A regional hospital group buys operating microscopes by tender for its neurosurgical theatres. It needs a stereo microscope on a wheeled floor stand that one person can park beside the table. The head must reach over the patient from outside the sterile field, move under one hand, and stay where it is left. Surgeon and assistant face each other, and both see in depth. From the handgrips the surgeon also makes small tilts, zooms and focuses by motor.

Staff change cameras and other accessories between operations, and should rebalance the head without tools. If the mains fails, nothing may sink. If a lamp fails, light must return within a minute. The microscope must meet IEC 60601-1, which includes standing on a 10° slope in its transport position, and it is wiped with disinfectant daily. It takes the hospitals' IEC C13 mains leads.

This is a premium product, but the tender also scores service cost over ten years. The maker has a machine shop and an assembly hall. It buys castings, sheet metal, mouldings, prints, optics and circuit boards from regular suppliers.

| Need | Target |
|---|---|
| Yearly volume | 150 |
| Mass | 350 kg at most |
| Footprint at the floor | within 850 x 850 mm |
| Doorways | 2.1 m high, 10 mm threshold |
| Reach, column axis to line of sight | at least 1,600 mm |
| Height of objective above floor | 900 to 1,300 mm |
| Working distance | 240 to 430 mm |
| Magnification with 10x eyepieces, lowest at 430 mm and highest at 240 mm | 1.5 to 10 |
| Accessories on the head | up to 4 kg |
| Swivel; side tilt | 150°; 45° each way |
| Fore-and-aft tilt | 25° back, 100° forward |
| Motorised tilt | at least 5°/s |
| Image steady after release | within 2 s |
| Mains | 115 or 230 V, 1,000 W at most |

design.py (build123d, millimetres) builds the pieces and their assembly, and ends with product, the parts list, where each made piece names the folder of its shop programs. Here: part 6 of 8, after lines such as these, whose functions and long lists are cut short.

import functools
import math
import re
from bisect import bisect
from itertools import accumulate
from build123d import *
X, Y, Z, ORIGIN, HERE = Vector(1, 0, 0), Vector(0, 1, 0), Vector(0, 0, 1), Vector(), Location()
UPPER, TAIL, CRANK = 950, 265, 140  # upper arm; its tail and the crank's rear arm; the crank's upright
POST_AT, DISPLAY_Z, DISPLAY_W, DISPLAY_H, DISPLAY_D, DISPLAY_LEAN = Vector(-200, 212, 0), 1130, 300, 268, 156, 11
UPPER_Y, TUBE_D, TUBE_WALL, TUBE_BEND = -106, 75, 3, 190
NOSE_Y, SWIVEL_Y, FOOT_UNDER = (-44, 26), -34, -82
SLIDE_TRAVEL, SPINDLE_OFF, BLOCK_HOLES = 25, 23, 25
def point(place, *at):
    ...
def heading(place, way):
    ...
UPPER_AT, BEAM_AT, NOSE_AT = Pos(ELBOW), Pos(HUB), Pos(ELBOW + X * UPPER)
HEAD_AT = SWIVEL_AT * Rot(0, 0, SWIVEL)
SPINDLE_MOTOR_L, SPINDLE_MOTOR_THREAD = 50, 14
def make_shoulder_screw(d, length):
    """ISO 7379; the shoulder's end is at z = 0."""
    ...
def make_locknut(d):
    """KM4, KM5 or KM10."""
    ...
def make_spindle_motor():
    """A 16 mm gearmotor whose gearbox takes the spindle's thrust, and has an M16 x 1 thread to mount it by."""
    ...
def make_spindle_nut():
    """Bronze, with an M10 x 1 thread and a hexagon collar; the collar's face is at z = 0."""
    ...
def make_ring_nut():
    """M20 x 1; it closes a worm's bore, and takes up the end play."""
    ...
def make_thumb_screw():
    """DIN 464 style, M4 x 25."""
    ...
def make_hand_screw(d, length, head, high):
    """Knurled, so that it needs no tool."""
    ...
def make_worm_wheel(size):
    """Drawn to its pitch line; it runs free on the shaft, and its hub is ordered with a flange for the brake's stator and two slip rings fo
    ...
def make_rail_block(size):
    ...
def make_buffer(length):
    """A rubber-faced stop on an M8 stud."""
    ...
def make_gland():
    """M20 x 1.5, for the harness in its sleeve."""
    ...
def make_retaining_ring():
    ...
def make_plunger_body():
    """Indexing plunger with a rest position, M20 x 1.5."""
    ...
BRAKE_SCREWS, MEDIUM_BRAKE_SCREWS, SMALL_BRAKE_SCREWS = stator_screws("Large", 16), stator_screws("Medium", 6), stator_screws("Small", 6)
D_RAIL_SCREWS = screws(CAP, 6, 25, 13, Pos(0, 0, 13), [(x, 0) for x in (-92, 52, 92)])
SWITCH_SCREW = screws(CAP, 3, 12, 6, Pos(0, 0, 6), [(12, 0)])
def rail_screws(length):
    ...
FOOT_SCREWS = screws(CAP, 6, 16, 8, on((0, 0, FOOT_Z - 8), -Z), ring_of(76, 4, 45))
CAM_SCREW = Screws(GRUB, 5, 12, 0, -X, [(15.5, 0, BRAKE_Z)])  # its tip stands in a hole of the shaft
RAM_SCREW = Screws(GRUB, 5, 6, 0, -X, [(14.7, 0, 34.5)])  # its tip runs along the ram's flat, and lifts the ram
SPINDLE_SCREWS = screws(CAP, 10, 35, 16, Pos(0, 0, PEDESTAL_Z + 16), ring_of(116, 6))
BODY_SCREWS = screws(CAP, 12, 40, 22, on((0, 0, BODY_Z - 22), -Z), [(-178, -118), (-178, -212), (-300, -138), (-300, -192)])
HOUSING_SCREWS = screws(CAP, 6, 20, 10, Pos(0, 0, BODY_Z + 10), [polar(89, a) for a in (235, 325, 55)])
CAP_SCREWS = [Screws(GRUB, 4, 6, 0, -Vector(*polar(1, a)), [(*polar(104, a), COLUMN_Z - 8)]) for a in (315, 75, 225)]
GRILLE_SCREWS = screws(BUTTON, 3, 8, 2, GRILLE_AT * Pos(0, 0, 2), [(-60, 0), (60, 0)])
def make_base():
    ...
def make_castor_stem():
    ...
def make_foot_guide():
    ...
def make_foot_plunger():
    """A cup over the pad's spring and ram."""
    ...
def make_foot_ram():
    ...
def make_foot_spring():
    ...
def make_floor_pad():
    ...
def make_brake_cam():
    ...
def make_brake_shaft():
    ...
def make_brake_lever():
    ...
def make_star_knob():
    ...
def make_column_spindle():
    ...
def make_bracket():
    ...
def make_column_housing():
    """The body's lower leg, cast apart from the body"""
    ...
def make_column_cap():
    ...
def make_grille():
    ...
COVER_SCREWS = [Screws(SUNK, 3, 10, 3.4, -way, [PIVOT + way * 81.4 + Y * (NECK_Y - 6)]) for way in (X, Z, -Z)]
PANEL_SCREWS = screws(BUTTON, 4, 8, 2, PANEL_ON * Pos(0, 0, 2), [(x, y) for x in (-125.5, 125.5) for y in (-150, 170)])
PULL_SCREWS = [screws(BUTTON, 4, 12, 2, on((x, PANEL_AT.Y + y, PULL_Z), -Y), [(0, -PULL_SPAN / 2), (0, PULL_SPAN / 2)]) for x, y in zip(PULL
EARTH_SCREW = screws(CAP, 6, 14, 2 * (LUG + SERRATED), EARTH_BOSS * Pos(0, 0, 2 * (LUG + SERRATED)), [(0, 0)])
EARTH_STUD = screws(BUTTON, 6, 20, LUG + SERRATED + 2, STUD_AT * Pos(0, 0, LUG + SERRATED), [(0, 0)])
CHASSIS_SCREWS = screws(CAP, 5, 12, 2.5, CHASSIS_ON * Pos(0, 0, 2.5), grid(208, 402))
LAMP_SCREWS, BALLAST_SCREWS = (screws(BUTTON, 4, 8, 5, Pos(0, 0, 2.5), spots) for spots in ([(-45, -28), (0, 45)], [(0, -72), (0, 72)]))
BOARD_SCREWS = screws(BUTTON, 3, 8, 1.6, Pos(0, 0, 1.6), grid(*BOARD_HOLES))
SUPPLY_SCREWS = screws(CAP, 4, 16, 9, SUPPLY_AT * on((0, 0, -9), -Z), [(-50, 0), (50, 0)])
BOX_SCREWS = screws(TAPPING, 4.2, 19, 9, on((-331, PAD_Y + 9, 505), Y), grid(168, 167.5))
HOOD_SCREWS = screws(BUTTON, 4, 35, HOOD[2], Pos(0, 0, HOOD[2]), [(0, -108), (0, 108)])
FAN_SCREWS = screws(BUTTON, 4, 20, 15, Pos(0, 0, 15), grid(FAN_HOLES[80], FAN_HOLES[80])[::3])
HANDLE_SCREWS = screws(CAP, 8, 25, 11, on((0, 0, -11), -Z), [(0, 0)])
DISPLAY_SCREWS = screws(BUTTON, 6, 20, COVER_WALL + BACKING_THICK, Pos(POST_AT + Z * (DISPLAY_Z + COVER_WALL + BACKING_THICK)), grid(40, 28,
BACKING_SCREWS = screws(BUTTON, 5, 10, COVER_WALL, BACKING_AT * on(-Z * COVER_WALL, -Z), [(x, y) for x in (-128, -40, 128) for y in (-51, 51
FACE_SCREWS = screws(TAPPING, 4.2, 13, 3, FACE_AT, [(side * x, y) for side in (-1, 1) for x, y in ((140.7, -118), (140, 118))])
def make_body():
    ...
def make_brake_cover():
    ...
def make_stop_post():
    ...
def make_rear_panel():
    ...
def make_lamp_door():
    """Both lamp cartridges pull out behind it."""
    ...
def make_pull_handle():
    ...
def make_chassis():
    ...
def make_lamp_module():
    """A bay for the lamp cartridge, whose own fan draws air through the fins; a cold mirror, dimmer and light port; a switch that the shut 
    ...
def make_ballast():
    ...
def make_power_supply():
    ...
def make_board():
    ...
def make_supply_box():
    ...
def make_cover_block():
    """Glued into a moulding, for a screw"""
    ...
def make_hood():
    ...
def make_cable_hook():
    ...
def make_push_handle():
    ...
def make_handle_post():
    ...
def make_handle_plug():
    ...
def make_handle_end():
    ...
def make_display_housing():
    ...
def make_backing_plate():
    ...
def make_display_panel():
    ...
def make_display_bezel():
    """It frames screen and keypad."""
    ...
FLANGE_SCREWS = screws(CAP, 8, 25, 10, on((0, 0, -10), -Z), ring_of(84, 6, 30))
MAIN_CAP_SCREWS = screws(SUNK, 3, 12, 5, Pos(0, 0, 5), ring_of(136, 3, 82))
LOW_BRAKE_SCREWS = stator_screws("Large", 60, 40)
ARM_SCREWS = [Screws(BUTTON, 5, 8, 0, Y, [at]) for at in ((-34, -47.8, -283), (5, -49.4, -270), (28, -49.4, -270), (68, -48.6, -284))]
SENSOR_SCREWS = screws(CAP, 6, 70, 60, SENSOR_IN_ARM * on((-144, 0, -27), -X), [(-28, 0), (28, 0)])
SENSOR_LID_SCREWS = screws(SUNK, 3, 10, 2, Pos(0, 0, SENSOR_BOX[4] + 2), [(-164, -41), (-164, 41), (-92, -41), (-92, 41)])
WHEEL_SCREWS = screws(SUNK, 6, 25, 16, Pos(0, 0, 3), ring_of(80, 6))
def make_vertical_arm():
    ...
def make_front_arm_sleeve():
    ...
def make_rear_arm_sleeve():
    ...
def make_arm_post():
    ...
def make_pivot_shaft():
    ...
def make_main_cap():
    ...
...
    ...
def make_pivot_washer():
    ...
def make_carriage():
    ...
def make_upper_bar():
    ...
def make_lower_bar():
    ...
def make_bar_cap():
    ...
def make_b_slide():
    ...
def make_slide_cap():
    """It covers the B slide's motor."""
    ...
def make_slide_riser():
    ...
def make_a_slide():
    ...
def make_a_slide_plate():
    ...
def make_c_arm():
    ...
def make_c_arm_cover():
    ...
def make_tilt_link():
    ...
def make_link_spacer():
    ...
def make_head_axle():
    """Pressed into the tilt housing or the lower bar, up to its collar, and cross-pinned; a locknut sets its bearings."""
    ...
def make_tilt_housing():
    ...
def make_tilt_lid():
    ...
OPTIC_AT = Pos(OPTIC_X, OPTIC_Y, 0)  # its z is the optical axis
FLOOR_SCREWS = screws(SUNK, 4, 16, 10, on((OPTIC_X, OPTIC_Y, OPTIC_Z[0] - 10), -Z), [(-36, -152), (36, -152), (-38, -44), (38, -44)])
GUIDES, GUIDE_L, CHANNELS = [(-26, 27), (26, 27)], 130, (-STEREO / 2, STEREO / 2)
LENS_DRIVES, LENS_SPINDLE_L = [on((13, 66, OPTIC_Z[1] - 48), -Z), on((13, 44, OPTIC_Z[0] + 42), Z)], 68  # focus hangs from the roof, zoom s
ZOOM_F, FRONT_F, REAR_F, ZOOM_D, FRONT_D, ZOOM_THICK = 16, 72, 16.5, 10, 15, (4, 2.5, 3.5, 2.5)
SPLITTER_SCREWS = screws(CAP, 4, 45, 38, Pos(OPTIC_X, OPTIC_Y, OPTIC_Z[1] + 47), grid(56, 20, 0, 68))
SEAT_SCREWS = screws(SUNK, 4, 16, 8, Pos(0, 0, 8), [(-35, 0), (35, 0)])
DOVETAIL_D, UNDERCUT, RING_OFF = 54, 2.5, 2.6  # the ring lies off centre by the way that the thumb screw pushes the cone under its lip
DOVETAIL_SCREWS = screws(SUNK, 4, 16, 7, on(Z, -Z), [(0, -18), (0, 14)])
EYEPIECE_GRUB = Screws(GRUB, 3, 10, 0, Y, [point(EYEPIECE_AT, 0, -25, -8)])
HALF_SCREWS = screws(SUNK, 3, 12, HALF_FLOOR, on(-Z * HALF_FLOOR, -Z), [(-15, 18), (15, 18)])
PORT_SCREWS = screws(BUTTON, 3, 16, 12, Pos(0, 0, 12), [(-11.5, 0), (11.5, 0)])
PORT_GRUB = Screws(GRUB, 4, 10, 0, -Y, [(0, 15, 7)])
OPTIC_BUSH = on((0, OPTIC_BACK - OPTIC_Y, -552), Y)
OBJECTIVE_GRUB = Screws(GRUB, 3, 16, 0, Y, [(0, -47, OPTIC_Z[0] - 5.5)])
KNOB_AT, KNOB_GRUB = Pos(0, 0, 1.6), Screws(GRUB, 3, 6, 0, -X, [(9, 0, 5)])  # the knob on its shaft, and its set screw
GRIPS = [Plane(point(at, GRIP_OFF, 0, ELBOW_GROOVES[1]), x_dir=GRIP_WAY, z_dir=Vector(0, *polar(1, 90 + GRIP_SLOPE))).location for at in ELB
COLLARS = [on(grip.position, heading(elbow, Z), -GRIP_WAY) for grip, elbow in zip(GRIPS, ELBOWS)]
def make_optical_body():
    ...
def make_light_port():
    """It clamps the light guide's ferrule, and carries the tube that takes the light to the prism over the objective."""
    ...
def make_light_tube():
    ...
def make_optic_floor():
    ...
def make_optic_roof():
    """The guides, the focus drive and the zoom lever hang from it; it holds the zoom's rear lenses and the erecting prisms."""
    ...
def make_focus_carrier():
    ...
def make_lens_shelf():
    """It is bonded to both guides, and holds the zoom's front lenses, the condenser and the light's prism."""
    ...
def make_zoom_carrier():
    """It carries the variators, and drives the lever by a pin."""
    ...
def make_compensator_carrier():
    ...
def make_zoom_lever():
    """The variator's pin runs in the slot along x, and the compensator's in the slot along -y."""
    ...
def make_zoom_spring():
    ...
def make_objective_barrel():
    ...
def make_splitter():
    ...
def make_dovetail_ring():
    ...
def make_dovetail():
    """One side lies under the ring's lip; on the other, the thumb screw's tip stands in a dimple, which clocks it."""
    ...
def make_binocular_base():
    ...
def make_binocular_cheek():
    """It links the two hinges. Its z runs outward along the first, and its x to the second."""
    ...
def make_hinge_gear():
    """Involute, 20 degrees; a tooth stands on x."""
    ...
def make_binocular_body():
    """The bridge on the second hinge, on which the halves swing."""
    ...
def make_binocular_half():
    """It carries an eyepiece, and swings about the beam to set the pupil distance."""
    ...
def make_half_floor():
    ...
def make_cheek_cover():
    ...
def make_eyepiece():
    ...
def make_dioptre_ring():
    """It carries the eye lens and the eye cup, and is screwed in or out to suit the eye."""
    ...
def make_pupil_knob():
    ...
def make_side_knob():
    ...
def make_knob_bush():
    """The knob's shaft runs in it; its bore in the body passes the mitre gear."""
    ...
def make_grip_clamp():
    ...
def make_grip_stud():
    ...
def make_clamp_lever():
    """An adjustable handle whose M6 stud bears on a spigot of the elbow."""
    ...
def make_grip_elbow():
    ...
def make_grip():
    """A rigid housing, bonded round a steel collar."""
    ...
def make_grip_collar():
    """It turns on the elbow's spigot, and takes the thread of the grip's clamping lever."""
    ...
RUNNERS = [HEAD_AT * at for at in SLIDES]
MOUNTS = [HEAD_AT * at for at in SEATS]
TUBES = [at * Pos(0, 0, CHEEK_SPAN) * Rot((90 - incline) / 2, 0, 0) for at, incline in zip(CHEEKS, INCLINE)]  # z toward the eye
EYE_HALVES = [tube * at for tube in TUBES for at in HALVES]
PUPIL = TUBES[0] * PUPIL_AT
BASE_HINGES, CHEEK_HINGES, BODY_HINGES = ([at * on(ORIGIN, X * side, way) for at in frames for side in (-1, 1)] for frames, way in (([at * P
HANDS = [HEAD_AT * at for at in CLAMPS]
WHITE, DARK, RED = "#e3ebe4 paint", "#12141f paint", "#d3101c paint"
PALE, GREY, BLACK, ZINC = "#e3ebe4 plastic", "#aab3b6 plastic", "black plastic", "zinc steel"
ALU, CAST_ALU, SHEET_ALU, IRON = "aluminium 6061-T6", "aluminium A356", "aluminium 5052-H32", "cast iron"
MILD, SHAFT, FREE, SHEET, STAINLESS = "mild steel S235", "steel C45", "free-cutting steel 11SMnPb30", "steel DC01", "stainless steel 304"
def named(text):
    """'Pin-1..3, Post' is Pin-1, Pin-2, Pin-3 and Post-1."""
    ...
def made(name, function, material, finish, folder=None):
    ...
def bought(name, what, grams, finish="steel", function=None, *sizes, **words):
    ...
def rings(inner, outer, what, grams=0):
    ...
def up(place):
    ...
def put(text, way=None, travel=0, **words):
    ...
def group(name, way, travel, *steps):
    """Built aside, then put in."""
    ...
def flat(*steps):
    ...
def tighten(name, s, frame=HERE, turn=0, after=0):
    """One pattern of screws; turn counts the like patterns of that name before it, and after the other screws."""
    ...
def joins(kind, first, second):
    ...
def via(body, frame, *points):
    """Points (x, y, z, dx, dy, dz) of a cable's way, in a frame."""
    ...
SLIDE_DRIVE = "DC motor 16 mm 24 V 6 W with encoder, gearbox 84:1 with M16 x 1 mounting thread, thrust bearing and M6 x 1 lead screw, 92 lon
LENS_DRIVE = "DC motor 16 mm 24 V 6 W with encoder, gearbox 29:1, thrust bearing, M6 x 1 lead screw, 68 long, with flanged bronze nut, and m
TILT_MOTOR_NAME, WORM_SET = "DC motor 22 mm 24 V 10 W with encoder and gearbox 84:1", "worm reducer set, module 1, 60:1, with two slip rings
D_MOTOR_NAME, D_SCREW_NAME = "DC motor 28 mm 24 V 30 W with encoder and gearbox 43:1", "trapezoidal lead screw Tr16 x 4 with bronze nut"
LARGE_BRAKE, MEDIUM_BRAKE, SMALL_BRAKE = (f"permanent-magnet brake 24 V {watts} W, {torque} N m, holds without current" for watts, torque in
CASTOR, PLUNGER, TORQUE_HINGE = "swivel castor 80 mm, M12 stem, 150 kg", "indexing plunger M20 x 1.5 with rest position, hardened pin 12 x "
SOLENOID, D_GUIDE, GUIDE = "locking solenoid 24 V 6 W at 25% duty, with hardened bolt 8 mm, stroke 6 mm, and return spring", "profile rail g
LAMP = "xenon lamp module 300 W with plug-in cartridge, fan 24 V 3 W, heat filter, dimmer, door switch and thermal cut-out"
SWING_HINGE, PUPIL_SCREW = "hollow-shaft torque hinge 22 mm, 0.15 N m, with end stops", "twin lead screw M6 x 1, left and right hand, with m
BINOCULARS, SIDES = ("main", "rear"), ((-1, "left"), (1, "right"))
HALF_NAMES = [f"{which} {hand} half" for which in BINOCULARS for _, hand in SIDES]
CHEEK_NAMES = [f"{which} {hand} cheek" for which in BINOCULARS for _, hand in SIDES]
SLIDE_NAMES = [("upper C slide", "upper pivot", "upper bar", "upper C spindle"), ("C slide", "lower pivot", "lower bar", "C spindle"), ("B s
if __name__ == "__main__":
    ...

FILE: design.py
    def half_steps(k):
        way, n = up(EYE_HALVES[k]), k + 1
        return [group(f"half {n}", way, 6, put(f"Binocular half-{n}"), put(f"Half prism-{n}", -way, 16), put(f"Half floor-{n}", -way, 3), tighten("Half screw", HALF_SCREWS, EYE_HALVES[k], k),
                      put(f"Eyepiece-{n}", way, 20), tighten("Eyepiece screw", EYEPIECE_GRUB, EYE_HALVES[k], k), put(f"Dioptre ring-{n}", way, 17), put(f"Eyepiece lens-{n}", way, 24))]

    def cheek_steps(k):
        """With both its hinges and their gears; it is pressed into base and body."""
        out, n = up(CHEEK_HINGES[k]), k + 1
        return group(f"cheek {n}", out, 8, put(f"Binocular cheek-{n}"), [[put(f"Hinge barrel-{m}, Hinge shaft-{m}", -out, 10), put(f"Hinge gear-{m}", -out, 11)] for m in (n, n + 4)],
                     put(f"Cheek prism-{n}", out, 19), put(f"Cheek cover-{n}", out, 3))

    def binocular(k):
        at, n, pair = MOUNTS[k], k + 1, (2 * k, 2 * k + 1)
        sides = lambda name, first, travel: [put(f"{name}-{i + first}", up(BASE_HINGES[i]), travel) for i in pair]
        screw = [group("pupil screw", up(PUPIL), 44, put("Pupil support, Pupil spindle, Pupil nut-1..2"), *(put(f"Pupil knob-{i + 1}", heading(PUPIL, X * side), 12) for i, (side, _) in enumerate(SIDES)))]
        return [put(f"Dovetail ring-{n}", up(at), 10), tighten("Dovetail screw", SEAT_SCREWS, at, k),
                {"group": f"binocular {n}", "steps": flat(
                    put(f"Binocular base-{n}"), put(f"Base prism-{2 * n - 1}..{2 * n}", -up(at), 21), put(f"Dovetail-{n}", -up(at), 3), tighten("Dovetail screw", DOVETAIL_SCREWS, at, k, 4),
                    sides("Hinge prism", 1, 27), sides("Tube lens", 1, 13), cheek_steps(pair[0]),
                    group(f"bridge {n}", heading(at, X), 8, put(f"Binocular body-{n}"), sides("Hinge prism", 5, 22), [put(f"Swing barrel-{i + 1}, Swing shaft-{i + 1}", up(TUBES[k]), 12) for i in pair]),
                    cheek_steps(pair[1]), [half_steps(i) for i in pair], screw if k == 0 else [])},
                put(f"@binocular {n}", path=[heading(at, Y) * RING_OFF, up(at) * 12]), put(f"Thumb screw-{n}", heading(at, Y), 26)]

    def hand(k):
        at, n, collar = HANDS[k], k + 1, HEAD_AT * COLLARS[k]
        return [put(f"Grip clamp-{n}", up(at), 14), put(f"Clamp pin-{n}", heading(at, -Y), 48), put(f"Grip elbow-{n}", up(at), 14), put(f"Clamp lever-{n}", heading(at, -Y), 18),
                group(f"grip {n}", up(at), 34, put(f"Grip-{n}"), put(f"Grip collar-{n}", up(at), 46), put(f"Grip switches-{n}", up(HEAD_AT * GRIPS[k]), 20), put(f"Grip button-{n}", -up(at), 38)), put(f"Clamp lever-{n + 2}", heading(collar, X), 26)]

    def swing(seconds, *angles, **others):
        return {"move": {**{f"axis {n}": angle for n, angle in enumerate(angles, 1)}, **others}, "seconds": seconds}

    def up_the_post(x, y):
        return via("column", Pos(POST_AT + (x, y - 24, 0)), (0, -14, 1020, 0, 0, 1), (0, 0, DISPLAY_Z - 25, 0, 0, 1), (0, 0, DISPLAY_Z + 15, 0, 0, 1))

    def bar_lead(k):
        """Out of the bar's back, along it toward the C-arm's pin, and slack from there to the loom."""
        end = SLIDE_MOTOR.position.X + SPINDLE_MOTOR_L
        return via(SLIDE_NAMES[k][2], RUNNERS[k], (end, SPINDLE_OFF, -14, 1, 0, 0), (BAR_LEAD_X + 1, SPINDLE_OFF, -28, 0, 0, -1), (end, SPINDLE_OFF, -42, -1, 0, 0), (30, 14, -38, -1, -0.1, 0))

    def bundle(k, *ways):
        """One of four that lie loosely round a way."""
        points, last, side = [], SLOPE, Y.rotate(Axis(ORIGIN, SLOPE), 45 + 90 * k)
        for body, at, way in (each for way in ways for each in way):
            side, last = side - (last + way) * (side.dot(way) / (1 + last.dot(way))), way
            points.append([body, at + side * BUNDLE_OFF, way])
        return points

    BUNDLE_D, BUNDLE_OFF, YOKE_BUNDLE, SLEEVE_END = 3.5, 2.6, 0, Vector(UPPER, UPPER_Y, 0) - SLOPE * 120
    TWIST_WAY = [*via("upper arm", UPPER_AT, (*SLEEVE_END, *SLOPE)),
                 *via("nose", NOSE_AT, (*(Y * -100 - SLOPE * 22), *SLOPE), (0, -78, 0, 0, 1, 0), (0, -19, 0, 0, 1, 0), (8, 3, 22, 0.45, 0, 1), (21, 3, 54, 0, 0, 1), (0, 3, 76, -1, 0, 0), (-21, 3, 54, 0, 0, -1), (-24, 3, 6, 0, 0, -1),
                      (-10, -12, -40, 0.5, -0.7, -1), (0, SWIVEL_Y, -84, 0, 0, -1)), *via("swivel", HEAD_AT, (0, 0, -93, 0, 0, -1))]
    YOKE_OUT = [*via("swivel", HEAD_AT, (20, 2, -113, 1, 0.1, -0.15), (39, 4.5, -106, 1, 0.15, 0.6)), *via("swivel", HEAD_AT * LOOM_ELBOW, (0, 0, 2, 0, 0, 1), (LOOM_BEND, 0, LOOM_BEND + 2, 1, 0, 0))]
    LOOM, BRANCH = (-190, 132), (14, -14, -112)  # where the loom runs up beside the boards, and where it branches in the yoke
    C_ARM_IN, C_ARM_OUT = (-149, 140, -194), (-178, 140, -416)
    LENS_LEADS = [[(4, 100, -536, 0.2, -1, 0.6), (*point(LENS_DRIVES[0], 0, 0, -28) + Y * 7.5, 0, -1, 0)], [(-16, 124, -582, 0, -0.6, -1), (-15, 66, -616, 0, -1, 0), (*point(LENS_DRIVES[1], 0, 0, -37) - X * 7.5, 1, 0, 0)]]
    TILT_BRANCH, B_BRANCH = (-80, 98, -574), (-42, 70, -452)  # where the leads of axis 6 meet behind its housing, and those of left grip and slide B behind that slide
    ARM_BRANCH, HEAD_IN = (49, 12, 31), point(OPTIC_AT * OPTIC_BUSH, 0, 0, -2)  # where it branches in the vertical arm, and where it enters the head
    FOLDED_DOWN = {"rear binocular": -35}  # for the far ends of axes 5 and 6; its eyepieces turn twice as far
    ROD_UP, RIGHT, AWAY = up(REAR_ROD_AT), heading(HEAD_AT, X), heading(HEAD_AT, Y)

    product = {
        "name": "Leica M520 OH3 surgical microscope on a counterbalanced floor stand",
        "yearly": 150,
        "pieces": {
            **made("Base", make_base, IRON, DARK), **made("Bracket", make_bracket, CAST_ALU, DARK), **made("Column spindle", make_column_spindle, SHAFT, "blackened steel"),
            **made("Foot guide", make_foot_guide, ALU, "aluminium"), **made("Foot plunger", make_foot_plunger, SHAFT, ZINC), **made("Foot ram", make_foot_ram, SHAFT, ZINC),
            **made("Foot spring", make_foot_spring, "spring steel", "blackened steel"),
            **made("Brake cam", make_brake_cam, SHAFT, "blackened steel"), **made("Brake shaft", make_brake_shaft, SHAFT, ZINC), **made("Brake lever", make_brake_lever, ALU, DARK),
            **made("Column housing", make_column_housing, CAST_ALU, WHITE), **made("Column cap", make_column_cap, ALU, WHITE), **made("Grille", make_grille, SHEET_ALU, WHITE),
            **made("Body", make_body, CAST_ALU, WHITE), **made("Brake cover", make_brake_cover, "ABS", PALE), **made("Stop post", make_stop_post, STAINLESS, "stainless steel"),
            **made("Supply box", make_supply_box, "ABS V0", PALE), **made("Cover block", make_cover_block, "ABS", PALE), **made("Push handle", make_push_handle, MILD, RED), **made("Handle post", make_handle_post, MILD, RED),
            **made("Handle plug", make_handle_plug, MILD, RED), **made("Handle end", make_handle_end, MILD, RED),
            **made("Chassis", make_chassis, SHEET_ALU, "aluminium"), **made("Rear panel", make_rear_panel, SHEET, WHITE), **made("Lamp door", make_lamp_door, SHEET, WHITE),
            **made("Pull handle", make_pull_handle, STAINLESS, "stainless steel"), **made("Hood", make_hood, SHEET, WHITE), **made("Cable hook", make_cable_hook, SHEET, WHITE),
            **made("Display housing", make_display_housing, "ABS V0", PALE), **made("Display panel", make_display_panel, SHEET_ALU, WHITE), **made("Backing plate", make_backing_plate, SHEET_ALU, "aluminium"),
            **made("Brake board", make_board, "FR4", "green"), **made("Motor board", make_board, "FR4", "green"), **made("Processor board", make_board, "FR4", "green"),
            **made("Vertical arm", make_vertical_arm, CAST_ALU, WHITE), **made("Pivot shaft", make_pivot_shaft, SHAFT, "blackened steel"), **made("Main cap", make_main_cap, ALU, WHITE),
            **made("Lower cap", make_lower_cap, SHEET_ALU, WHITE), **made("Front arm sleeve", make_front_arm_sleeve, "ASA", PALE), **made("Rear arm sleeve", make_rear_arm_sleeve, "ASA", PALE),
            **made("Arm post", make_arm_post, STAINLESS, "stainless steel"), **made("Hub housing", make_hub_housing, SHAFT, DARK), **made("Sensor box", make_sensor_box, ALU, WHITE),
            **made("Sensor lid", make_sensor_lid, SHEET_ALU, WHITE), **made("Sensor lever", make_sensor_lever, FREE, ZINC), **made("Centring spring", make_centring_spring, STAINLESS, "stainless steel"),
            **made("Toothed wheel", make_toothed_wheel, SHAFT, ZINC), **made("Wheel spacer", make_wheel_spacer, MILD, ZINC), **made("Beam", make_beam, MILD, DARK),
            **made("Drive mount", make_motor_mount, ALU, "aluminium"), **made("Coupling", make_coupling, FREE, ZINC), **made("Nut dog", make_nut_dog, MILD, ZINC),
            **made("Weight plate", make_weight_plate, MILD, ZINC), **made("Weight segment", make_weight_segment, IRON, "dark grey paint"), **made("Weight disc", make_outer_weight, MILD, ZINC), **made("Trim disc", make_trim_disc, MILD, ZINC),
            **made("Drum front", make_drum_front, "ABS", PALE), **made("Drum band", make_drum_band, "ABS", PALE), **made("Drum back", make_drum_back, "ABS", PALE), **made("Beam cover", make_beam_cover, "ABS", PALE),
            **made("Elbow block", make_elbow_block, CAST_ALU, WHITE), **made("Upper arm", make_upper_arm, "aluminium 6061-T4", WHITE), **made("Nose hub", make_nose_hub, CAST_ALU, WHITE),
            **made("Access plate", make_access_plate, SHEET_ALU, WHITE), **made("Connector plate", make_connector_plate, ALU, "aluminium"), **made("Elbow shaft", make_elbow_shaft, SHAFT, "blackened steel"),
            **made("Elbow spacer", make_elbow_spacer, ALU, WHITE), **made("End washer", make_end_washer, FREE, "blackened steel"), **made("Bell crank", make_bell_crank, CAST_ALU, DARK),
            **made("Hub plug", make_hub_plug, ALU, WHITE), **made("Crank plug", make_hub_plug, ALU, DARK, "hub_plug"), **made("Nose link", make_nose_link, CAST_ALU, DARK),
            **made("Nose shaft", make_nose_shaft, SHAFT, "blackened steel"), **made("Nose cover", make_nose_cover, SHEET_ALU, DARK),
            **made("Levelling rod", make_levelling_rod, MILD, DARK), **made("Top rod", make_top_rod, MILD, DARK), **made("Rear rod", make_rear_rod, MILD, DARK), **made("Rod end", make_rod_end, MILD, DARK),
            **made("Rod eye", make_rod_eye, ALU, DARK), **made("Eye cap", make_eye_cap, ALU, DARK), **made("Pin spacer", make_pin_spacer, FREE, "blackened steel"),
            **made("Bearing spacer", make_bearing_spacer, FREE, "blackened steel"), **made("Short bearing spacer", make_short_bearing_spacer, FREE, "blackened steel"),
            **made("Bottom eye", make_bottom_eye, ALU, DARK), **made("Bottom eye cap", make_bottom_eye_cap, ALU, DARK), **made("Top eye", make_top_eye, ALU, DARK),
            **made("Rod socket", make_rod_socket, MILD, DARK), **made("Rod stem", make_rod_stem, MILD, DARK), **made("Rod sleeve", make_rod_grip, MILD, "#aab3b6 paint"), **made("Rod nut", make_rod_nut, MILD, DARK),
            **made("Rear rod end", make_rear_rod_end, MILD, DARK), **made("Rear pin spacer", make_rear_pin_spacer, FREE, "blackened steel"), **made("Rear bearing spacer", make_rear_bearing_spacer, FREE, "blackened steel"),
            **made("Swivel spindle", make_swivel_spindle, STAINLESS, "stainless steel"), **made("Swivel housing", make_swivel_housing, ALU, WHITE), **made("Yoke", make_yoke, CAST_ALU, WHITE),
            **made("Yoke cover", make_yoke_cover, "ASA", PALE), **made("Upper pivot", make_upper_pivot, SHAFT, "blackened steel"), **made("Side tilt shaft", make_side_tilt_shaft, SHAFT, "blackened steel"),
            **made("Tilt shaft", make_tilt_shaft, SHAFT, "blackened steel"), **made("Pivot washer", make_pivot_washer, FREE, "blackened steel"), **made("Nut plate", make_carriage, ALU, "aluminium"),
            **made("Upper bar", make_upper_bar, ALU, WHITE), **made("Lower bar", make_lower_bar, ALU, WHITE), **made("B slide", make_b_slide, ALU, WHITE), **made("A slide", make_a_slide, ALU, WHITE),
            **made("Slide cap", make_slide_cap, "ASA", PALE), **made("Slide riser", make_slide_riser, ALU, WHITE), **made("C-arm", make_c_arm, CAST_ALU, WHITE), **made("C-arm cover", make_c_arm_cover, "ABS", PALE),
            **made("Tilt link", make_tilt_link, ALU, WHITE), **made("Link spacer", make_link_spacer, FREE, "blackened steel"), **made("Tilt housing", make_tilt_housing, CAST_ALU, WHITE), **made("Tilt lid", make_tilt_lid, ALU, WHITE),
            **made("Optical body", make_optical_body, CAST_ALU, WHITE), **made("Optic floor", make_optic_floor, ALU, WHITE), **made("Optic roof", make_optic_roof, ALU, "black paint"),
            **made("Focus carrier", make_focus_carrier, ALU, "aluminium"), **made("Zoom carrier", make_zoom_carrier, ALU, "aluminium"), **made("Objective barrel", make_objective_barrel, ALU, "black paint"),
            **made("Compensator carrier", make_compensator_carrier, ALU, "aluminium"), **made("Lens shelf", make_lens_shelf, ALU, "black paint"), **made("Zoom lever", make_zoom_lever, "brass C360", "brass"),
            **made("Zoom spring", make_zoom_spring, STAINLESS, "stainless steel"), **made("Binocular cheek", make_binocular_cheek, ALU, WHITE), **made("Hinge gear", make_hinge_gear, FREE, "blackened steel"),
            **made("Side knob", make_side_knob, ALU, "black paint"), **made("Splitter", make_splitter, ALU, WHITE), **made("Dovetail ring", make_dovetail_ring, ALU, "black paint"),
            **made("Binocular base", make_binocular_base, ALU, WHITE), **made("Binocular body", make_binocular_body, ALU, WHITE), **made("Eyepiece", make_eyepiece, ALU, "black paint"),
            **made("Pupil knob", make_pupil_knob, ALU, "black paint"), **made("Grip stud", make_grip_stud, STAINLESS, "stainless steel"), **made("Grip clamp", make_grip_clamp, ALU, "aluminium"),
            **made("Light port", make_light_port, ALU, "aluminium"), **made("Light tube", make_light_tube, ALU, "aluminium"), **made("Cheek cover", make_cheek_cover, SHEET_ALU, WHITE),
            **made("Grip elbow", make_grip_elbow, CAST_ALU, WHITE), **made("Grip", make_grip, "ASA", "black paint"), **made("Grip collar", make_grip_collar, STAINLESS, "stainless steel"),
            **made("Head axle", make_head_axle, SHAFT, "blackened steel"), **made("A slide plate", make_a_slide_plate, SHEET_ALU, WHITE), **made("Bar cap", make_bar_cap, SHEET_ALU, WHITE),
            **made("Dovetail", make_dovetail, STAINLESS, "stainless steel"), **made("Binocular half", make_binocular_half, ALU, WHITE), **made("Half floor", make_half_floor, ALU, WHITE),
            **made("Display bezel", make_display_bezel, SHEET_ALU, WHITE), **made("Beam plate", make_beam_plate, SHEET_ALU, DARK), **made("Drive cover", make_drive_cover, SHEET_ALU, DARK),
            **made("Rod collar", make_rod_collar, ALU, DARK), **made("Yoke box", make_yoke_box, "ASA", PALE), **made("Dioptre ring", make_dioptre_ring, ALU, "black paint"), **made("Knob bush", make_knob_bush, "brass C360", "brass"),

            **bought("Castor stem", CASTOR, 120, ZINC, make_castor_stem), **bought("Castor fork", CASTOR, 260, ZINC), **bought("Castor wheel", CASTOR, 170, "grey plastic"),
            **bought("Floor pad", "rubber-faced levelling pad 44 mm, M8", 45, "black rubber", make_floor_pad), **bought("Star knob", "star knob 62 mm, M8, polished aluminium", 90, "chrome", make_star_knob),
            **bought("Pad spring", "die spring ISO 10243 20 x 25, medium load, 98 N/mm", 20, "blue paint"), **bought("Fan guard", "finger guard for a 50 mm fan", 4, "black paint"),
            **rings("Lower taper bearing cone", "Lower taper bearing cup", "tapered roller bearing 32012", 600), **rings("Upper taper bearing cone", "Upper taper bearing cup", "tapered roller bearing 32010", 370),
            **rings("Pivot bearing inner", "Pivot bearing outer", "ball bearing 6010-2Z", 260), **rings("Elbow bearing inner", "Elbow bearing outer", "ball bearing 6007-2Z", 155),
            **{name: entry for n in ("608", "626", "6001", "6004", "6005", "6804", "6901") for name, entry in rings(f"Bearing {n} inner", f"Bearing {n} outer", f"BEARING {n}").items()},
            **bought("Large locknut", "locknut KM10, self-locking", 130, "steel", make_locknut, 50), **bought("Small locknut", "locknut KM5, self-locking", 28, "steel", make_locknut, 25),
            **bought("Axle locknut", "locknut KM4, self-locking", 19, "steel", make_locknut, 20), **rings("Axle bearing cone", "Axle bearing cup", "tapered roller bearing 32004", 100),
            **bought("Large key", "parallel key DIN 6885 A 10 x 25", 16), **bought("Medium key", "parallel key DIN 6885 A 6 x 12", 3), **bought("Small key", "parallel key DIN 6885 A 6 x 12", 3),
            **bought("Medium brake stator", MEDIUM_BRAKE, 300), **bought("Medium brake armature", MEDIUM_BRAKE, 150),
            **bought("Large brake stator", LARGE_BRAKE, 1500), **bought("Large brake armature", LARGE_BRAKE, 700), **bought("Small brake stator", SMALL_BRAKE, 170), **bought("Small brake armature", SMALL_BRAKE, 90),
            **bought("Power supply", "medical power supply 100-240 V to 24 V 12.5 A 300 W, enclosed", 800, "aluminium", make_power_supply),
            **bought("Xenon lamp", LAMP, 800, "aluminium", make_lamp_module), **bought("Lamp cartridge", LAMP, 600, "aluminium"),
            **bought("Lamp ballast", "xenon ballast with igniter and 24 V enable input that takes a PWM level, 100-240 V 300 W, enclosed", 900, "aluminium", make_ballast),
            **bought("Lamp fan", "fan 80 x 15, 24 V 3 W", 70, BLACK), **bought("Supply fan", "fan 50 x 10, 24 V 1.5 W", 20, BLACK),
            **bought("Mains inlet", "IEC 60320 C14 inlet 250 V 10 A with voltage selector and two 5 x 20 fuses T10A H", 60, BLACK), **bought("Mains switch", "two-pole rocker switch 250 V 16 A", 15, "green plastic"),
            **bought("Pedal socket", "12-pole socket for the foot pedal, 24 V", 20, BLACK), **bought("Control knob", "control knob 24 mm for a 6 mm shaft", 8, BLACK),
            **bought("Hood spacer", "spacer sleeve 8 x 4.3 x 24.5", 7, ZINC), **bought("Display sleeve", "spacer sleeve 12 x 6.4 x 3", 2, ZINC),
            **bought("Earth terminal", "crimp ring terminal M6, 1.5 mm2, tinned", 1, "steel"), **bought("Earth washer", "serrated lock washer DIN 6798 A 6.4", 0.4, ZINC),
            **bought("Screen", "graphic LCD 320 x 240, 5 V 1 W", 140, "dark grey plastic"), **bought("Keypad", "membrane keypad, self-adhesive", 20, PALE),
            **bought("Display key", "illuminated push button 24 V", 12, GREY), **bought("Potentiometer", "potentiometer 10 k", 10), **bought("Light potentiometer", "potentiometer 12 mm, 10 k", 5),
            **bought("Forward buffer", "rubber-faced stop 20 x 16, M8", 25, "black rubber", make_buffer, 16), **bought("Back buffer", "rubber-faced stop 20 x 22, M8", 35, "stainless steel", make_buffer, 22),
            **bought("Arm lock", PLUNGER + "53", 130, "stainless steel", make_plunger_body), **bought("Arm lock pin", PLUNGER + "53", 120, "stainless steel"),
            **bought("Beam lock", PLUNGER + "62", 130, "stainless steel", make_plunger_body), **bought("Beam lock pin", PLUNGER + "62", 125, "stainless steel"),
            **bought("Solenoid", SOLENOID, 14), **bought("Solenoid latch", SOLENOID, 8), **bought("Latch bush", "hardened drill bush DIN 179 A 8 x 12 x 16", 8),
            **bought("Drum bumper", "rubber corner buffer 32 x 25 x 6, 180 long", 58, "light grey rubber", material="rubber"),
            **bought("Sensor stop", "hardened dowel pin ISO 8734 6 x 20", 4.4, "blackened steel"),
            **{name: entry for each in ("Imbalance switch", "Limit switch") for name, entry in bought(each, "inductive proximity switch 24 V, NPN, range 1.5 mm", 6, BLACK).items()},
            # The rails are cut and drilled to order.
            **bought("D rail", D_GUIDE, 640), **bought("D rail block", D_GUIDE, 690, "steel", make_rail_block, 25), **bought("Slide rail", GUIDE, 110), **bought("Slide rail block", GUIDE, 92, "steel", make_rail_block, 15),
            **bought("D motor", D_MOTOR_NAME, 330), **bought("D motor shaft", D_MOTOR_NAME, 6), **bought("Thrust bearing", "double angular contact bearing 12 x 28 x 18", 45),
            **bought("Lead screw", D_SCREW_NAME, 340), **bought("Lead nut", D_SCREW_NAME, 85, "bronze"),
            **bought("Tilt motor", TILT_MOTOR_NAME, 130), **bought("Tilt motor shaft", TILT_MOTOR_NAME, 7), **bought("Worm", WORM_SET, 30),
            **bought("Ring nut", "slotted ring nut M20 x 1, self-locking", 8, "steel", make_ring_nut), **bought("Brush holder", "two-pole brush holder 6 mm, 24 V 2 A", 2, BLACK),
            **bought("Shaft circlip", "circlip DIN 471 20 x 1.2", 1.3, "blackened steel", flexible=True), **bought("Shaft shim", "shim ring 20 x 23.5 x 1", 1),
            **bought("Side worm wheel", WORM_SET, 390, "bronze", make_worm_wheel, "Medium"), **bought("Tilt worm wheel", WORM_SET, 300, "bronze", make_worm_wheel, "Small"),
            **bought("Slide motor", SLIDE_DRIVE, 55, "steel", make_spindle_motor), **bought("Slide spindle", SLIDE_DRIVE, 18), **bought("Slide nut", SLIDE_DRIVE, 5, "bronze", make_spindle_nut),
            **bought("Lens motor", LENS_DRIVE, 55), **bought("Lens spindle", LENS_DRIVE, 18), **bought("Lens nut", LENS_DRIVE, 5, "bronze", make_spindle_nut),
            **bought("Spindle gear", LENS_DRIVE, 4, "brass"), **bought("Knob gear", LENS_DRIVE, 4, "brass"),
            **bought("Guide rod", f"hardened and ground shaft 6 h6 x {GUIDE_L}", 29), **bought("Ball bushing", "linear ball bushing LM6UU, 6 x 12 x 19", 8),
            **bought("Bushing circlip", "circlip DIN 471 12 x 1", 0.5, "blackened steel", flexible=True), **bought("Zoom lever pivot", "precision shoulder screw 5 x 4, M4", 3, "steel", make_shoulder_screw, 5, 4),
            **bought("Retaining ring", "lens retaining ring M58 x 0.75", 4, "black paint", make_retaining_ring),
            **bought("Cable gland", "cable gland M20 x 1.5, nickel-plated brass", 60, "chrome", make_gland),
            **bought("Cable bush", "rubber grommet 10 x 6", 1, "black rubber", material="rubber"), **bought("Wide cable bush", "rubber grommet 16 x 10", 2, "black rubber", material="rubber"),
            **{name: entry for each in ("Hub stop pin", "Pitch stop pin") for name, entry in bought(each, "hardened dowel pin ISO 8734 12 x 32", 28, "blackened steel").items()},
            **bought("Spacer pin", "hardened dowel pin ISO 8734 8 x 70", 28), **bought("Pitch buffer", "polyurethane buffer bush 12 x 20 x 12, 95 Shore A", 3, "black rubber", material="rubber"), **bought("Drum sleeve", "spacer sleeve 6 x 4.3 x 5", 0.5, ZINC),
            **bought("Wide strap", "cable strap 14 mm", 4, BLACK, flexible=True), **bought("Narrow strap", "cable tie 5 mm", 2, BLACK, flexible=True),
            **bought("Loom elbow", "rubber cable elbow 90 degrees, 14 x 11", 4, "black rubber", material="rubber"), **bought("Loom clamp", "stand-off cable clamp 8 mm, PA6", 1.5, BLACK),
            **bought("Loom tie", "cable tie 3 mm", 0.5, "white plastic", flexible=True),
            **bought("Link pin", "shoulder screw ISO 7379 12 x 35", 52, "blackened steel", make_shoulder_screw, 12, 35), **bought("Rear pin", "shoulder screw ISO 7379 20 x 55, yellow zinc", 230, "brass", make_shoulder_screw, 20, 55),
            **{name: entry for each, long in (("Sensor pivot", 10), ("Tilt link pin", 12)) for name, entry in bought(each, f"shoulder screw ISO 7379 8 x {long}", 11, "blackened steel", make_shoulder_screw, 8, long).items()},
            **bought("Slide rocker", "rocker switch 24 V, momentary", 4, BLACK), **bought("Balance button", "two-pole push button 12 mm, 24 V", 5, "chrome"),
            **bought("Grip switches", "grip insert 24 V with joystick, two rockers, two brake buttons and a 5 V I2C port expander", 35, GREY), **bought("Grip button", "push button 8 mm, 24 V", 5, BLACK), **bought("Clamp lever", "adjustable clamping lever M6 x 16", 22, BLACK, make_clamp_lever),
            **bought("Hinge barrel", TORQUE_HINGE, 8), **bought("Hinge shaft", TORQUE_HINGE, 15), **bought("Swing barrel", SWING_HINGE, 10), **bought("Swing shaft", SWING_HINGE, 16),
            **bought("Pupil support", PUPIL_SCREW, 22, "black paint"), **bought("Pupil spindle", PUPIL_SCREW, 30, "blackened steel"), **bought("Pupil nut", PUPIL_SCREW, 9, "black paint"),
            **bought("Thumb screw", "knurled thumb screw M4 x 25", 8, "black paint", make_thumb_screw),
            **bought("Trim screw", "knurled thumb screw M8 x 45, head 30 x 8", 62, ZINC, make_hand_screw, 8, 45, 30, 8), **bought("Drum hand screw", "knurled thumb screw M4 x 12, head 12 x 9", 9, ZINC, make_hand_screw, 4, 12, 12, 9),
            **{name: entry for each, what, grams in (
                ("Objective lens", "diverging apochromat 57 mm, f -123", 50), ("Focus lens", "achromat 52 mm, f 129", 45), ("Front zoom lens", f"achromat 15 mm, f {FRONT_F}", 2), ("Zoom lens", f"diverging achromat 10 mm, f -{ZOOM_F}", 0.5),
                ("Compensator lens", f"achromat 10 mm, f {ZOOM_F}", 0.8), ("Rear zoom lens", f"diverging achromat 10 mm, f -{REAR_F}", 0.5), ("Erecting prism", "Schmidt-Pechan roof prism in a 20 mm cell", 9),
                ("Splitter prism", "rhomboid prism 16 x 40, step 120, one face half-silvered", 193), ("Splitter wedge", "right-angle prism 16 x 40", 13), ("Base prism", "two-mirror prism 14 mm, 20 degrees", 22),
                ("Hinge prism", "right-angle rod prism 16 mm", 4), ("Tube lens", "achromat 16 mm, f 170", 3), ("Cheek prism", "Porro prism 14 mm, step 26", 13), ("Half prism", "rhomboid prism 14 mm, step 36", 18),
                ("Eyepiece lens", "wide-field eyepiece lens 10x, 28 mm", 11), ("Light rod", "clad glass light rod 5 x 130", 6), ("Condenser lens", "aspheric condenser lens 10 mm, f 10", 1), ("Light prism", "right-angle prism 12 mm, silvered", 2))
               for name, entry in bought(each, what, grams, "clear", material="glass").items()},
            **{name: {"bought": size} for name, size in {
                "Shaft pin": "ISO2338 4x26", "Lever stop": "ISO2338 8x20", "Neck pin": "ISO2338 6x8", "D stop": "ISO2338 8x20", "Tube pin": "ISO2338 8x80", "Swivel stop pin": "ISO2338 5x16",
                "Axle pin": "ISO2338 6x32", "Knob shaft": "ISO2338 6x40", "Zoom pin": "ISO2338 4x12", "Zoom stop pin": "ISO2338 4x36",
                "Clamp pin": "ISO2338 5x45", "Chassis standoff": "STANDOFF M3x10", "Display standoff": "STANDOFF M3x12",
                "Side stop pin": "ISO2338 8x20", "Tilt stop pin": "ISO2338 8x14", "Clinch nut": "CLINCH M4", "Earth nut": "ISO4032 M6", "Plain nut": "ISO4032 M4"}.items()},

            **{name: {"bought": s.size} for name, s in {
                "Foot screw": FOOT_SCREWS, "Cam screw": CAM_SCREW, "Spindle screw": SPINDLE_SCREWS, "Brake screw": BRAKE_SCREWS, "Housing screw": HOUSING_SCREWS,
                "Column cap screw": CAP_SCREWS[0], "Cover screw": GRILLE_SCREWS, "Body screw": BODY_SCREWS, "Supply screw": SUPPLY_SCREWS, "Box screw": BOX_SCREWS,
                "Handle screw": HANDLE_SCREWS, "Chassis screw": CHASSIS_SCREWS, "Lamp screw": LAMP_SCREWS,
                "Board screw": BOARD_SCREWS, "Panel screw": PANEL_SCREWS, "Pull handle screw": PULL_SCREWS[0], "Earth stud": EARTH_STUD, "Earth screw": EARTH_SCREW,
                "Fan screw": FAN_SCREWS, "Hood screw": HOOD_SCREWS, "Display screw": DISPLAY_SCREWS, "Backing screw": BACKING_SCREWS, "Display panel screw": FACE_SCREWS,
                "Brake cover screw": COVER_SCREWS[0], "Flange screw": FLANGE_SCREWS, "Arm cap screw": MAIN_CAP_SCREWS, "Arm screw": ARM_SCREWS[0],
                "Hub screw": LOW_BRAKE_SCREWS, "Sensor box screw": SENSOR_SCREWS, "Sensor lid screw": SENSOR_LID_SCREWS, "Switch screw": SWITCH_SCREW,
                "Toothed wheel screw": WHEEL_SCREWS, "D rail screw": D_RAIL_SCREWS, "Drive mount screw": D_MOUNT_SCREWS, "Drive set screw": D_MOUNT_GRUB,
                "D block screw": D_BLOCK_SCREWS, "Dog screw": D_DOG_SCREWS, "Segment screw": INNER_SCREWS, "Weight screw": OUTER_SCREWS,
                "Drum screw": DRUM_SCREWS[0], "Beam cover screw": BEAM_COVER_SCREWS, "Access plate screw": NECK_SCREWS[0],
                "Connector plate screw": PLATE_SCREWS, "Elbow screw": ELBOW_SCREWS, "End screw": END_SCREW, "Nose shaft screw": NOSE_SHAFT_SCREWS, "Nose cover screw": NOSE_COVER_SCREWS,
                "Swivel spindle screw": SPINDLE_FLANGE_SCREWS, "Small brake screw": SMALL_BRAKE_SCREWS, "Medium brake screw": MEDIUM_BRAKE_SCREWS, "Yoke screw": YOKE_SCREWS,
                "Yoke cover screw": YOKE_COVER_SCREWS, "Pivot screw": SMALL_END_SCREW, "Motor set screw": MOTOR_GRUBS[0], "Slide rail screw": rail_screws(RAIL_L),
                "Block screw": BLOCK_SCREWS, "Riser screw": RISER_SCREWS, "C-arm cover screw": C_COVER_SCREWS, "Tilt lid screw": TILT_LID_SCREWS,
                "Optical body screw": OPTIC_SCREWS, "Optic plate screw": FLOOR_SCREWS, "Port screw": PORT_SCREWS, "Port set screw": PORT_GRUB,
                "Splitter screw": SPLITTER_SCREWS, "Dovetail screw": SEAT_SCREWS, "Half screw": HALF_SCREWS, "Eyepiece screw": EYEPIECE_GRUB, "Knob screw": KNOB_GRUB,
                "Objective screw": OBJECTIVE_GRUB, "Ram screw": RAM_SCREW, "Slide end screw": BAR_CAP_SCREWS,
            }.items()},
        },
        "bodies": {
            "base": named("Base-1, Castor stem-1..4, Foot guide-1..2, Foot spring-1..2, Foot screw-1..8, Lever stop-1..2, Column spindle-1, Spindle screw-1..6, Lower taper bearing cone-1, "
                          "Upper taper bearing cone-1, Large locknut-1, Large key-1, Large brake armature-1"),
            "castor 1": named("Castor fork-1"),
            "castor 2": named("Castor fork-2"),
            "castor 3": named("Castor fork-3"),
            "castor 4": named("Castor fork-4"),
            "wheel 1": named("Castor wheel-1"),
            "wheel 2": named("Castor wheel-2"),
            "wheel 3": named("Castor wheel-3"),
            "wheel 4": named("Castor wheel-4"),
            **{f"foot {k}": named(f"Foot plunger-{k}, Ram screw-{k}, Pad spring-{k}") for k in (1, 2)},
            **{f"pad {k}": named(f"Foot ram-{k}, Floor pad-{k}") for k in (1, 2)},
            "floor brake": named("Brake cam-1..2, Cam screw-1..2, Brake shaft-1, Brake lever-1, Shaft pin-1..2, Star knob-1"),
            "column": named("Lower taper bearing cup-1, Upper taper bearing cup-1, Bracket-1, Large brake stator-1..2, Brake screw-1..8, Column housing-1, Housing screw-1..3, Column cap-1, "
                            "Column cap screw-1..3, Grille-1, Cover screw-1..2, Body-1, Body screw-1..4, Power supply-1, Supply screw-1..2, Supply box-1, Cover block-1..8, Box screw-1..4, "
                            "Supply fan-1, Fan guard-1, Fan screw-1..6, Plain nut-1..3, Push handle-1, Handle post-1..4, Handle plug-1, Handle end-1, Handle screw-1..4, Chassis-1, Chassis screw-1..4, Xenon lamp-1..2, Lamp cartridge-1..2, "
                            "Lamp ballast-1..2, Clinch nut-1..10, Lamp screw-1..8, Chassis standoff-1..16, Brake board-1, Motor board-1..3, Processor board-1, Board screw-1..20, "
                            "Rear panel-1, Panel screw-1..8, Lamp door-1, Pull handle-1..2, Pull handle screw-1..4, Earth screw-1, Earth stud-1, Earth terminal-1..3, Earth washer-1..4, Earth nut-1..2, Mains inlet-1, "
                            "Mains switch-1, Pedal socket-1, Control knob-1..3, Lamp fan-1..2, Hood-1..2, Hood spacer-1..4, Hood screw-1..4, Cable hook-1, "
                            "Display bezel-1, Display housing-1, Backing plate-1, Backing screw-1..6, Display sleeve-1..4, Display screw-1..4, Display panel-1, Display panel screw-1..4, Display standoff-1..4, Screen-1, Keypad-1, "
                            "Display key-1..2, Potentiometer-1, Brake cover-1, Brake cover screw-1..3, Stop post-1, Forward buffer-1, Arm lock-1, Pivot bearing outer-1..2, Pin spacer-1, "
                            "Bearing spacer-1, Link pin-1, Bearing 6901 inner-1..2"),
            "arm": named("Large locknut-2, Large key-2, Large brake stator-3, Large brake armature-2, Vertical arm-1, Pivot shaft-1, Flange screw-1..6, Pivot bearing inner-1..2, "
                         "Pivot bearing outer-3..4, Main cap-1, Lower cap-1, Arm cap screw-1..6, Arm screw-1..4, Front arm sleeve-1, Rear arm sleeve-1, Cover screw-3..6, Arm post-1, "
                         "Back buffer-1, Hub housing-1, Hub screw-1..4, Hub stop pin-1, Beam lock-1, Sensor box-1, Sensor box screw-1..2, Sensor lid-1, Sensor lid screw-1..4, Sensor pivot-1, "
                         "Centring spring-1..2, Sensor stop-1..2, Imbalance switch-1..2, Switch screw-1..2, Cable gland-2, Cable bush-1..3, Elbow bearing outer-1..2"),
            "beam": named("Large locknut-3, Large key-3, Large brake armature-3, Pivot shaft-2, Flange screw-7..12, Pivot bearing inner-3..4, Switch screw-3..4, Beam-1, Beam plate-1, Drive cover-1, Panel screw-9..10, Wheel spacer-1, "
                          "Toothed wheel-1, Toothed wheel screw-1..6, D rail-1, D rail screw-1..3, Limit switch-1..2, D stop-1..2, Drive mount-1..2, Drive mount screw-1..4, Drive set screw-1, D motor-1, "
                          "Thrust bearing-1, Beam cover-1, Beam cover screw-1..2, Cable bush-4, Rear pin spacer-1, Rear bearing spacer-1, Rear pin-1, Bearing 6004 inner-1..2"),
            "arm lock": named("Arm lock pin-1"),
            "beam lock": named("Beam lock pin-1"),
            "sensor lever": named("Sensor lever-1, Solenoid-1, Latch bush-1"),
            "latch": named("Solenoid latch-1"),
            "weight": named("D rail block-1, Lead nut-1, Nut dog-1, Weight plate-1, D block screw-1..4, Dog screw-1..2, Weight segment-1..2, Segment screw-1..4, Weight disc-1, Weight screw-1..4, "
                            "Trim disc-1..2, Trim screw-1..2, Drum front-1, Drum band-1, Drum back-1, Drum bumper-1, Drum sleeve-1..3, Drum screw-1..2, Drum hand screw-1"),
            "lead screw": named("D motor shaft-1, Lead screw-1, Coupling-1, Drive set screw-2..3"),
            "upper arm": named("Elbow block-1, Upper arm-1, Tube pin-1, Nose hub-1, Neck pin-1, Access plate-1, Access plate screw-1..2, Connector plate-1, Connector plate screw-1..2, Cable gland-1, "
                               "Elbow shaft-1, Elbow screw-1..6, Elbow bearing inner-1..2, Elbow spacer-1, Spacer pin-1, Bearing 6005 inner-1..2, Bearing 6005 outer-3..4, End washer-1, End screw-1, Hub plug-1, "
                               "Rear pin spacer-2, Rear bearing spacer-2, Rear pin-2, Bearing 6004 inner-3..4"),
            "swivel": named("Loom elbow-1, Loom clamp-1, Panel screw-11, Loom tie-1..3, Yoke box-1, Bearing 6005 outer-5..6, Swivel housing-1, Swivel stop pin-1, Small brake stator-1, Small brake screw-1..4, Yoke-1, Yoke screw-1..4, Yoke cover-1, "
                            "Yoke cover screw-1..2, Slide rocker-1, Balance button-1, Bearing 6804 outer-1..4, Side stop pin-1, Tilt motor-1, Motor set screw-1, Bearing 626 outer-1..2, Ring nut-1, Brush holder-1"),
            "head": named("Wide cable bush-1, A slide-1, A slide plate-1, Slide end screw-1..2, Slide rocker-3, Slide rail-4, Slide rail screw-13..16, Slide motor-4, Motor set screw-6, Optical body-1, "
                          "Optical body screw-1..4, Optic floor-1, Optic roof-1, Optic plate screw-1..8, Guide rod-1..2, Lens shelf-1, Lens motor-1..2, Tube lens-1..4, "
                          "Front zoom lens-1..2, Rear zoom lens-1..2, Erecting prism-1..2, Zoom lever pivot-1, Zoom stop pin-1, Zoom spring-1, Retaining ring-1, Light rod-1, Splitter wedge-1, "
                          "Objective barrel-1, Objective screw-1, Objective lens-1, Light port-1, Light tube-1, Condenser lens-1, Light prism-1, Port screw-1..2, Port set screw-1, Knob bush-1..2, "
                          "Light potentiometer-1, Side knob-3, Knob screw-3, Splitter-1, Splitter prism-1, Splitter screw-1..4, Dovetail ring-1..2, Dovetail screw-1..8, Dovetail-1..2, Thumb screw-1..3, "
                          "Binocular base-1..2, Base prism-1..4, Hinge prism-1..4, Hinge shaft-1..4, Hinge gear-1..4, Grip stud-1, Grip clamp-2, Clamp pin-2, Clamp lever-2, Clamp lever-4, Grip elbow-2, Grip collar-2, "
                          "Grip-2, Grip switches-2, Grip button-2"),
            "nose": named("Bearing 6005 inner-3..6, End washer-2, End screw-2, Nose link-1, Nose shaft-1, Nose shaft screw-1..4, Nose cover-1, Nose cover screw-1..2, Pin spacer-4, Bearing spacer-4, "
                          "Link pin-4, Bearing 6901 inner-7..8, Swivel spindle-1, Swivel spindle screw-1..4, Small locknut-1, Small key-1, Small brake armature-1"),
            "crank": named("Bearing 6005 outer-1..2, Bell crank-1, Pitch stop pin-1, Pitch buffer-1, Crank plug-1, Pin spacer-2..3, Bearing spacer-2..3, Link pin-2..3, Bearing 6901 inner-3..6"),
            "levelling rod": named("Levelling rod-1, Rod collar-1, Rod end-1..2, Rod eye-1..2, Eye cap-1..2, Bearing 6901 outer-1..4, Wide strap-1..4"),
            "top rod": named("Top rod-1, Rod end-3..4, Rod eye-3..4, Eye cap-3..4, Bearing 6901 outer-5..8, Narrow strap-1..4"),
            "upper bar": named("Pin spacer-5, Short bearing spacer-1, Link pin-5, Bearing 6001 inner-1..2, Upper bar-1, Slide rail-1, Slide rail screw-1..4, Slide motor-1, Motor set screw-3, "
                               "Bar cap-1, Bar cap-3, Slide end screw-3..4, Slide end screw-7..8"),
            "lower bar": named("Head axle-1, Axle pin-1, Axle bearing cone-1..2, Axle locknut-1, Lower bar-1, Slide rail-2, Slide rail screw-5..8, Slide motor-2, Motor set screw-4, "
                               "Bar cap-2, Slide end screw-5..6, Link spacer-1, Tilt link pin-1, Bearing 608 inner-1"),
            "tilt housing": named("Head axle-2, Axle pin-2, Axle bearing cone-3..4, Axle locknut-2, Bearing 6804 outer-5..6, Tilt stop pin-1, Tilt motor-2, Motor set screw-2, Link spacer-2, "
                                  "Tilt link pin-2, Bearing 608 inner-2, Tilt housing-1, Tilt lid-1, Tilt lid screw-1..3, Bearing 626 outer-3..4, Ring nut-2, Brush holder-2"),
            "C-arm": named("Bearing 6001 outer-1..2, Axle bearing cup-1..4, C-arm-1, C-arm cover-1, C-arm cover screw-1..3"),
            "rear rod": named("Bottom eye-1, Bottom eye cap-1, Rod socket-1, Rod stem-1, Rod sleeve-1, Rod nut-1, Rear rod-1, Rear rod end-1, Top eye-1, Bearing 6004 outer-1..4"),
            "tilt shaft": named("Small key-2, Small brake stator-2, Small brake armature-2, Small brake screw-5..8, Bearing 6804 inner-5..6, Tilt shaft-1, Tilt worm wheel-1, Shaft circlip-3, Slide rail block-3, "
                                "Nut plate-3, Block screw-9..12, Slide nut-3, Grip clamp-1, Clamp pin-1, Clamp lever-1, Clamp lever-3, Grip elbow-1, Grip collar-1, Grip-1, Grip switches-1, Grip button-1"),
            "lower pivot": named("Medium key-1, Medium brake stator-1, Medium brake armature-1, Medium brake screw-1..4, Bearing 6804 inner-3..4, Side tilt shaft-1, Pivot washer-2, Pivot screw-2, "
                                 "Side worm wheel-1, Shaft shim-1, Shaft circlip-1..2, Slide rail block-2, Nut plate-2, Block screw-5..8, Slide nut-2"),
            "upper pivot": named("Bearing 6804 inner-1..2, Upper pivot-1, Pivot washer-1, Pivot screw-1, Slide rail block-1, Nut plate-1, Block screw-1..4, Slide nut-1"),
            "B slide": named("Slide riser-1, B slide-1, Slide cap-1, Slide rocker-2, Slide rail-3, Slide rail block-4, Slide rail screw-9..12, Nut plate-4, Block screw-13..16, Slide motor-3, Slide nut-4, "
                             "Motor set screw-5, Riser screw-1..4"),
            "side worm": named("Worm-1, Tilt motor shaft-1, Bearing 626 inner-1..2"),
            "tilt worm": named("Worm-2, Tilt motor shaft-2, Bearing 626 inner-3..4"),
            **{rotor: named(f"Slide spindle-{n}") for n, (*_, rotor) in enumerate(SLIDE_NAMES, 1)},
            "tilt link": named("Tilt link-1, Bearing 608 outer-1..2"),
            "focus": named("Focus carrier-1, Ball bushing-1..2, Bushing circlip-1..4, Lens nut-1, Focus lens-1"),
            "zoom": named("Zoom carrier-1, Ball bushing-3..4, Bushing circlip-5..8, Lens nut-2, Zoom lens-1..2, Zoom pin-1"),
            "compensator": named("Compensator carrier-1, Ball bushing-5..6, Bushing circlip-9..12, Compensator lens-1..2, Zoom pin-2"),
            "zoom lever": named("Zoom lever-1"),
            **{f"{name} spindle": named(f"Lens spindle-{n}, Spindle gear-{n}") for n, name in enumerate(("focus", "zoom"), 1)},
            **{f"{name} knob": named(f"Knob shaft-{n}, Knob gear-{n}, Side knob-{n}, Knob screw-{n}") for n, name in enumerate(("focus", "zoom"), 1)},
            **{name: named(f"Binocular cheek-{n}, Hinge barrel-{n}, Hinge barrel-{n + 4}, Cheek prism-{n}, Cheek cover-{n}") for n, name in enumerate(CHEEK_NAMES, 1)},
            "main binocular": named("Hinge shaft-5..6, Hinge gear-5..6, Hinge prism-5..6, Binocular body-1, Swing barrel-1..2, Pupil support-1"),
            "rear binocular": named("Hinge shaft-7..8, Hinge gear-7..8, Hinge prism-7..8, Binocular body-2, Swing barrel-3..4"),
            **{name: named(f"Swing shaft-{n}, Half floor-{n}, Binocular half-{n}, Half screw-{2 * n - 1}..{2 * n}, Half prism-{n}, Eyepiece-{n}, Eyepiece screw-{n}") for n, name in enumerate(HALF_NAMES, 1)},
            **{f"dioptre {n}": named(f"Dioptre ring-{n}, Eyepiece lens-{n}") for n in range(1, 5)},
            "pupil knob": named("Pupil spindle-1, Pupil knob-1..2"),
            **{f"{hand} pupil nut": named(f"Pupil nut-{n}") for n, (_, hand) in enumerate(SIDES, 1)},
        },
        "joins": [
            *joins("press", "Shaft pin-1..2, Lever stop-1..2", "Brake shaft, Base"), *joins("weld", "Handle post-1..4, Handle plug, Handle end", "Push handle"),
            *joins("press", "Lower taper bearing cone, Upper taper bearing cone", "Column spindle"), *joins("press", "Lower taper bearing cup, Upper taper bearing cup", "Bracket"),
            *joins("press", "Chassis standoff-1..16, Clinch nut-1..8", "Chassis"), *joins("press", "Display standoff-1..4", "Display panel"), *joins("press", "Clinch nut-9..10", "Rear panel"),
            *joins("snap", "Mains inlet, Mains switch, Pedal socket", "Rear panel"), *joins("snap", "Display key-1..2", "Display panel"), *joins("glue", "Screen, Keypad, Display bezel, Potentiometer", "Display panel"),
            *joins("glue", "Cover block-1..8", "Supply box, Display housing"), *joins("glue", "Backing plate", "Display housing"),
            *joins("glue", "Large brake armature-1..3, Medium brake armature, Small brake armature-1..2", "Column spindle, Pivot shaft-1..2, Side tilt shaft, Swivel spindle, Tilt shaft"), *joins("press", "Control knob-1..3", "Xenon lamp-1..2, Potentiometer"),
            *joins("press", "Pivot bearing outer-1..4", "Body, Hub housing"), *joins("glue", "Pivot bearing inner-1..4", "Pivot shaft-1..2"),
            *joins("press", "Solenoid, Sensor stop-1..2, Lead nut", "Sensor lever, Sensor box, Sensor box, Nut dog"), *joins("glue", "Hub stop pin, Thrust bearing", "Hub housing, Drive mount-2"),
            *joins("press", "D stop-1..2", "Beam"),
            *joins("glue", "Upper arm", "Elbow block, Nose hub"), *joins("press", "Tube pin, Neck pin", "Elbow block, Nose hub"),
            *joins("press", "Cable bush-1..4, Loom elbow, Wide cable bush", "Vertical arm, Sensor box, Sensor box, Beam cover, Yoke, Optical body"), *joins("press", "Side stop pin, Tilt stop pin", "Yoke, Tilt housing"),
            *joins("press", "Elbow bearing outer-1..2", "Vertical arm"), *joins("press", "Spacer pin, Pitch stop pin, Latch bush", "Elbow spacer, Bell crank, Sensor lever"), *joins("press", "Pitch buffer", "Pitch stop pin"), *joins("glue", "Drum bumper", "Drum back"),
            *joins("press", "Bearing 6005 outer-1..6", "Bell crank, Nose hub, Swivel housing"), *joins("press", "Head axle-1..2, Axle pin-1..2", "Lower bar, Tilt housing, Lower bar, Tilt housing"), *joins("press", "Axle bearing cup-1..4", "C-arm"),
            *joins("press", "Crank plug, Hub plug, Bottom eye cap, Eye cap-1..4", "Bell crank, Nose hub, Bottom eye, Rod eye-1..4"),
            *joins("weld", "Rod end-1..4", "Levelling rod, Top rod"), *joins("weld", "Rod nut, Rear rod end", "Rear rod"),
            *joins("press", "Bearing 6901 outer-1..8", "Rod eye-1..4"), *joins("press", "Bearing 6001 outer-1..2", "C-arm"), *joins("press", "Bearing 6004 outer-1..4", "Bottom eye, Top eye"), *joins("press", "Bearing 608 outer-1..2", "Tilt link"),
            *joins("tie", "Wide strap-1..4, Narrow strap-1..4", "Levelling rod, Top rod"), *joins("press", "Swivel stop pin", "Swivel housing"),
            *joins("glue", "Slide rocker-1..3, Balance button, Light potentiometer", "Yoke cover, Slide cap, A slide plate, Yoke cover, Optical body"),
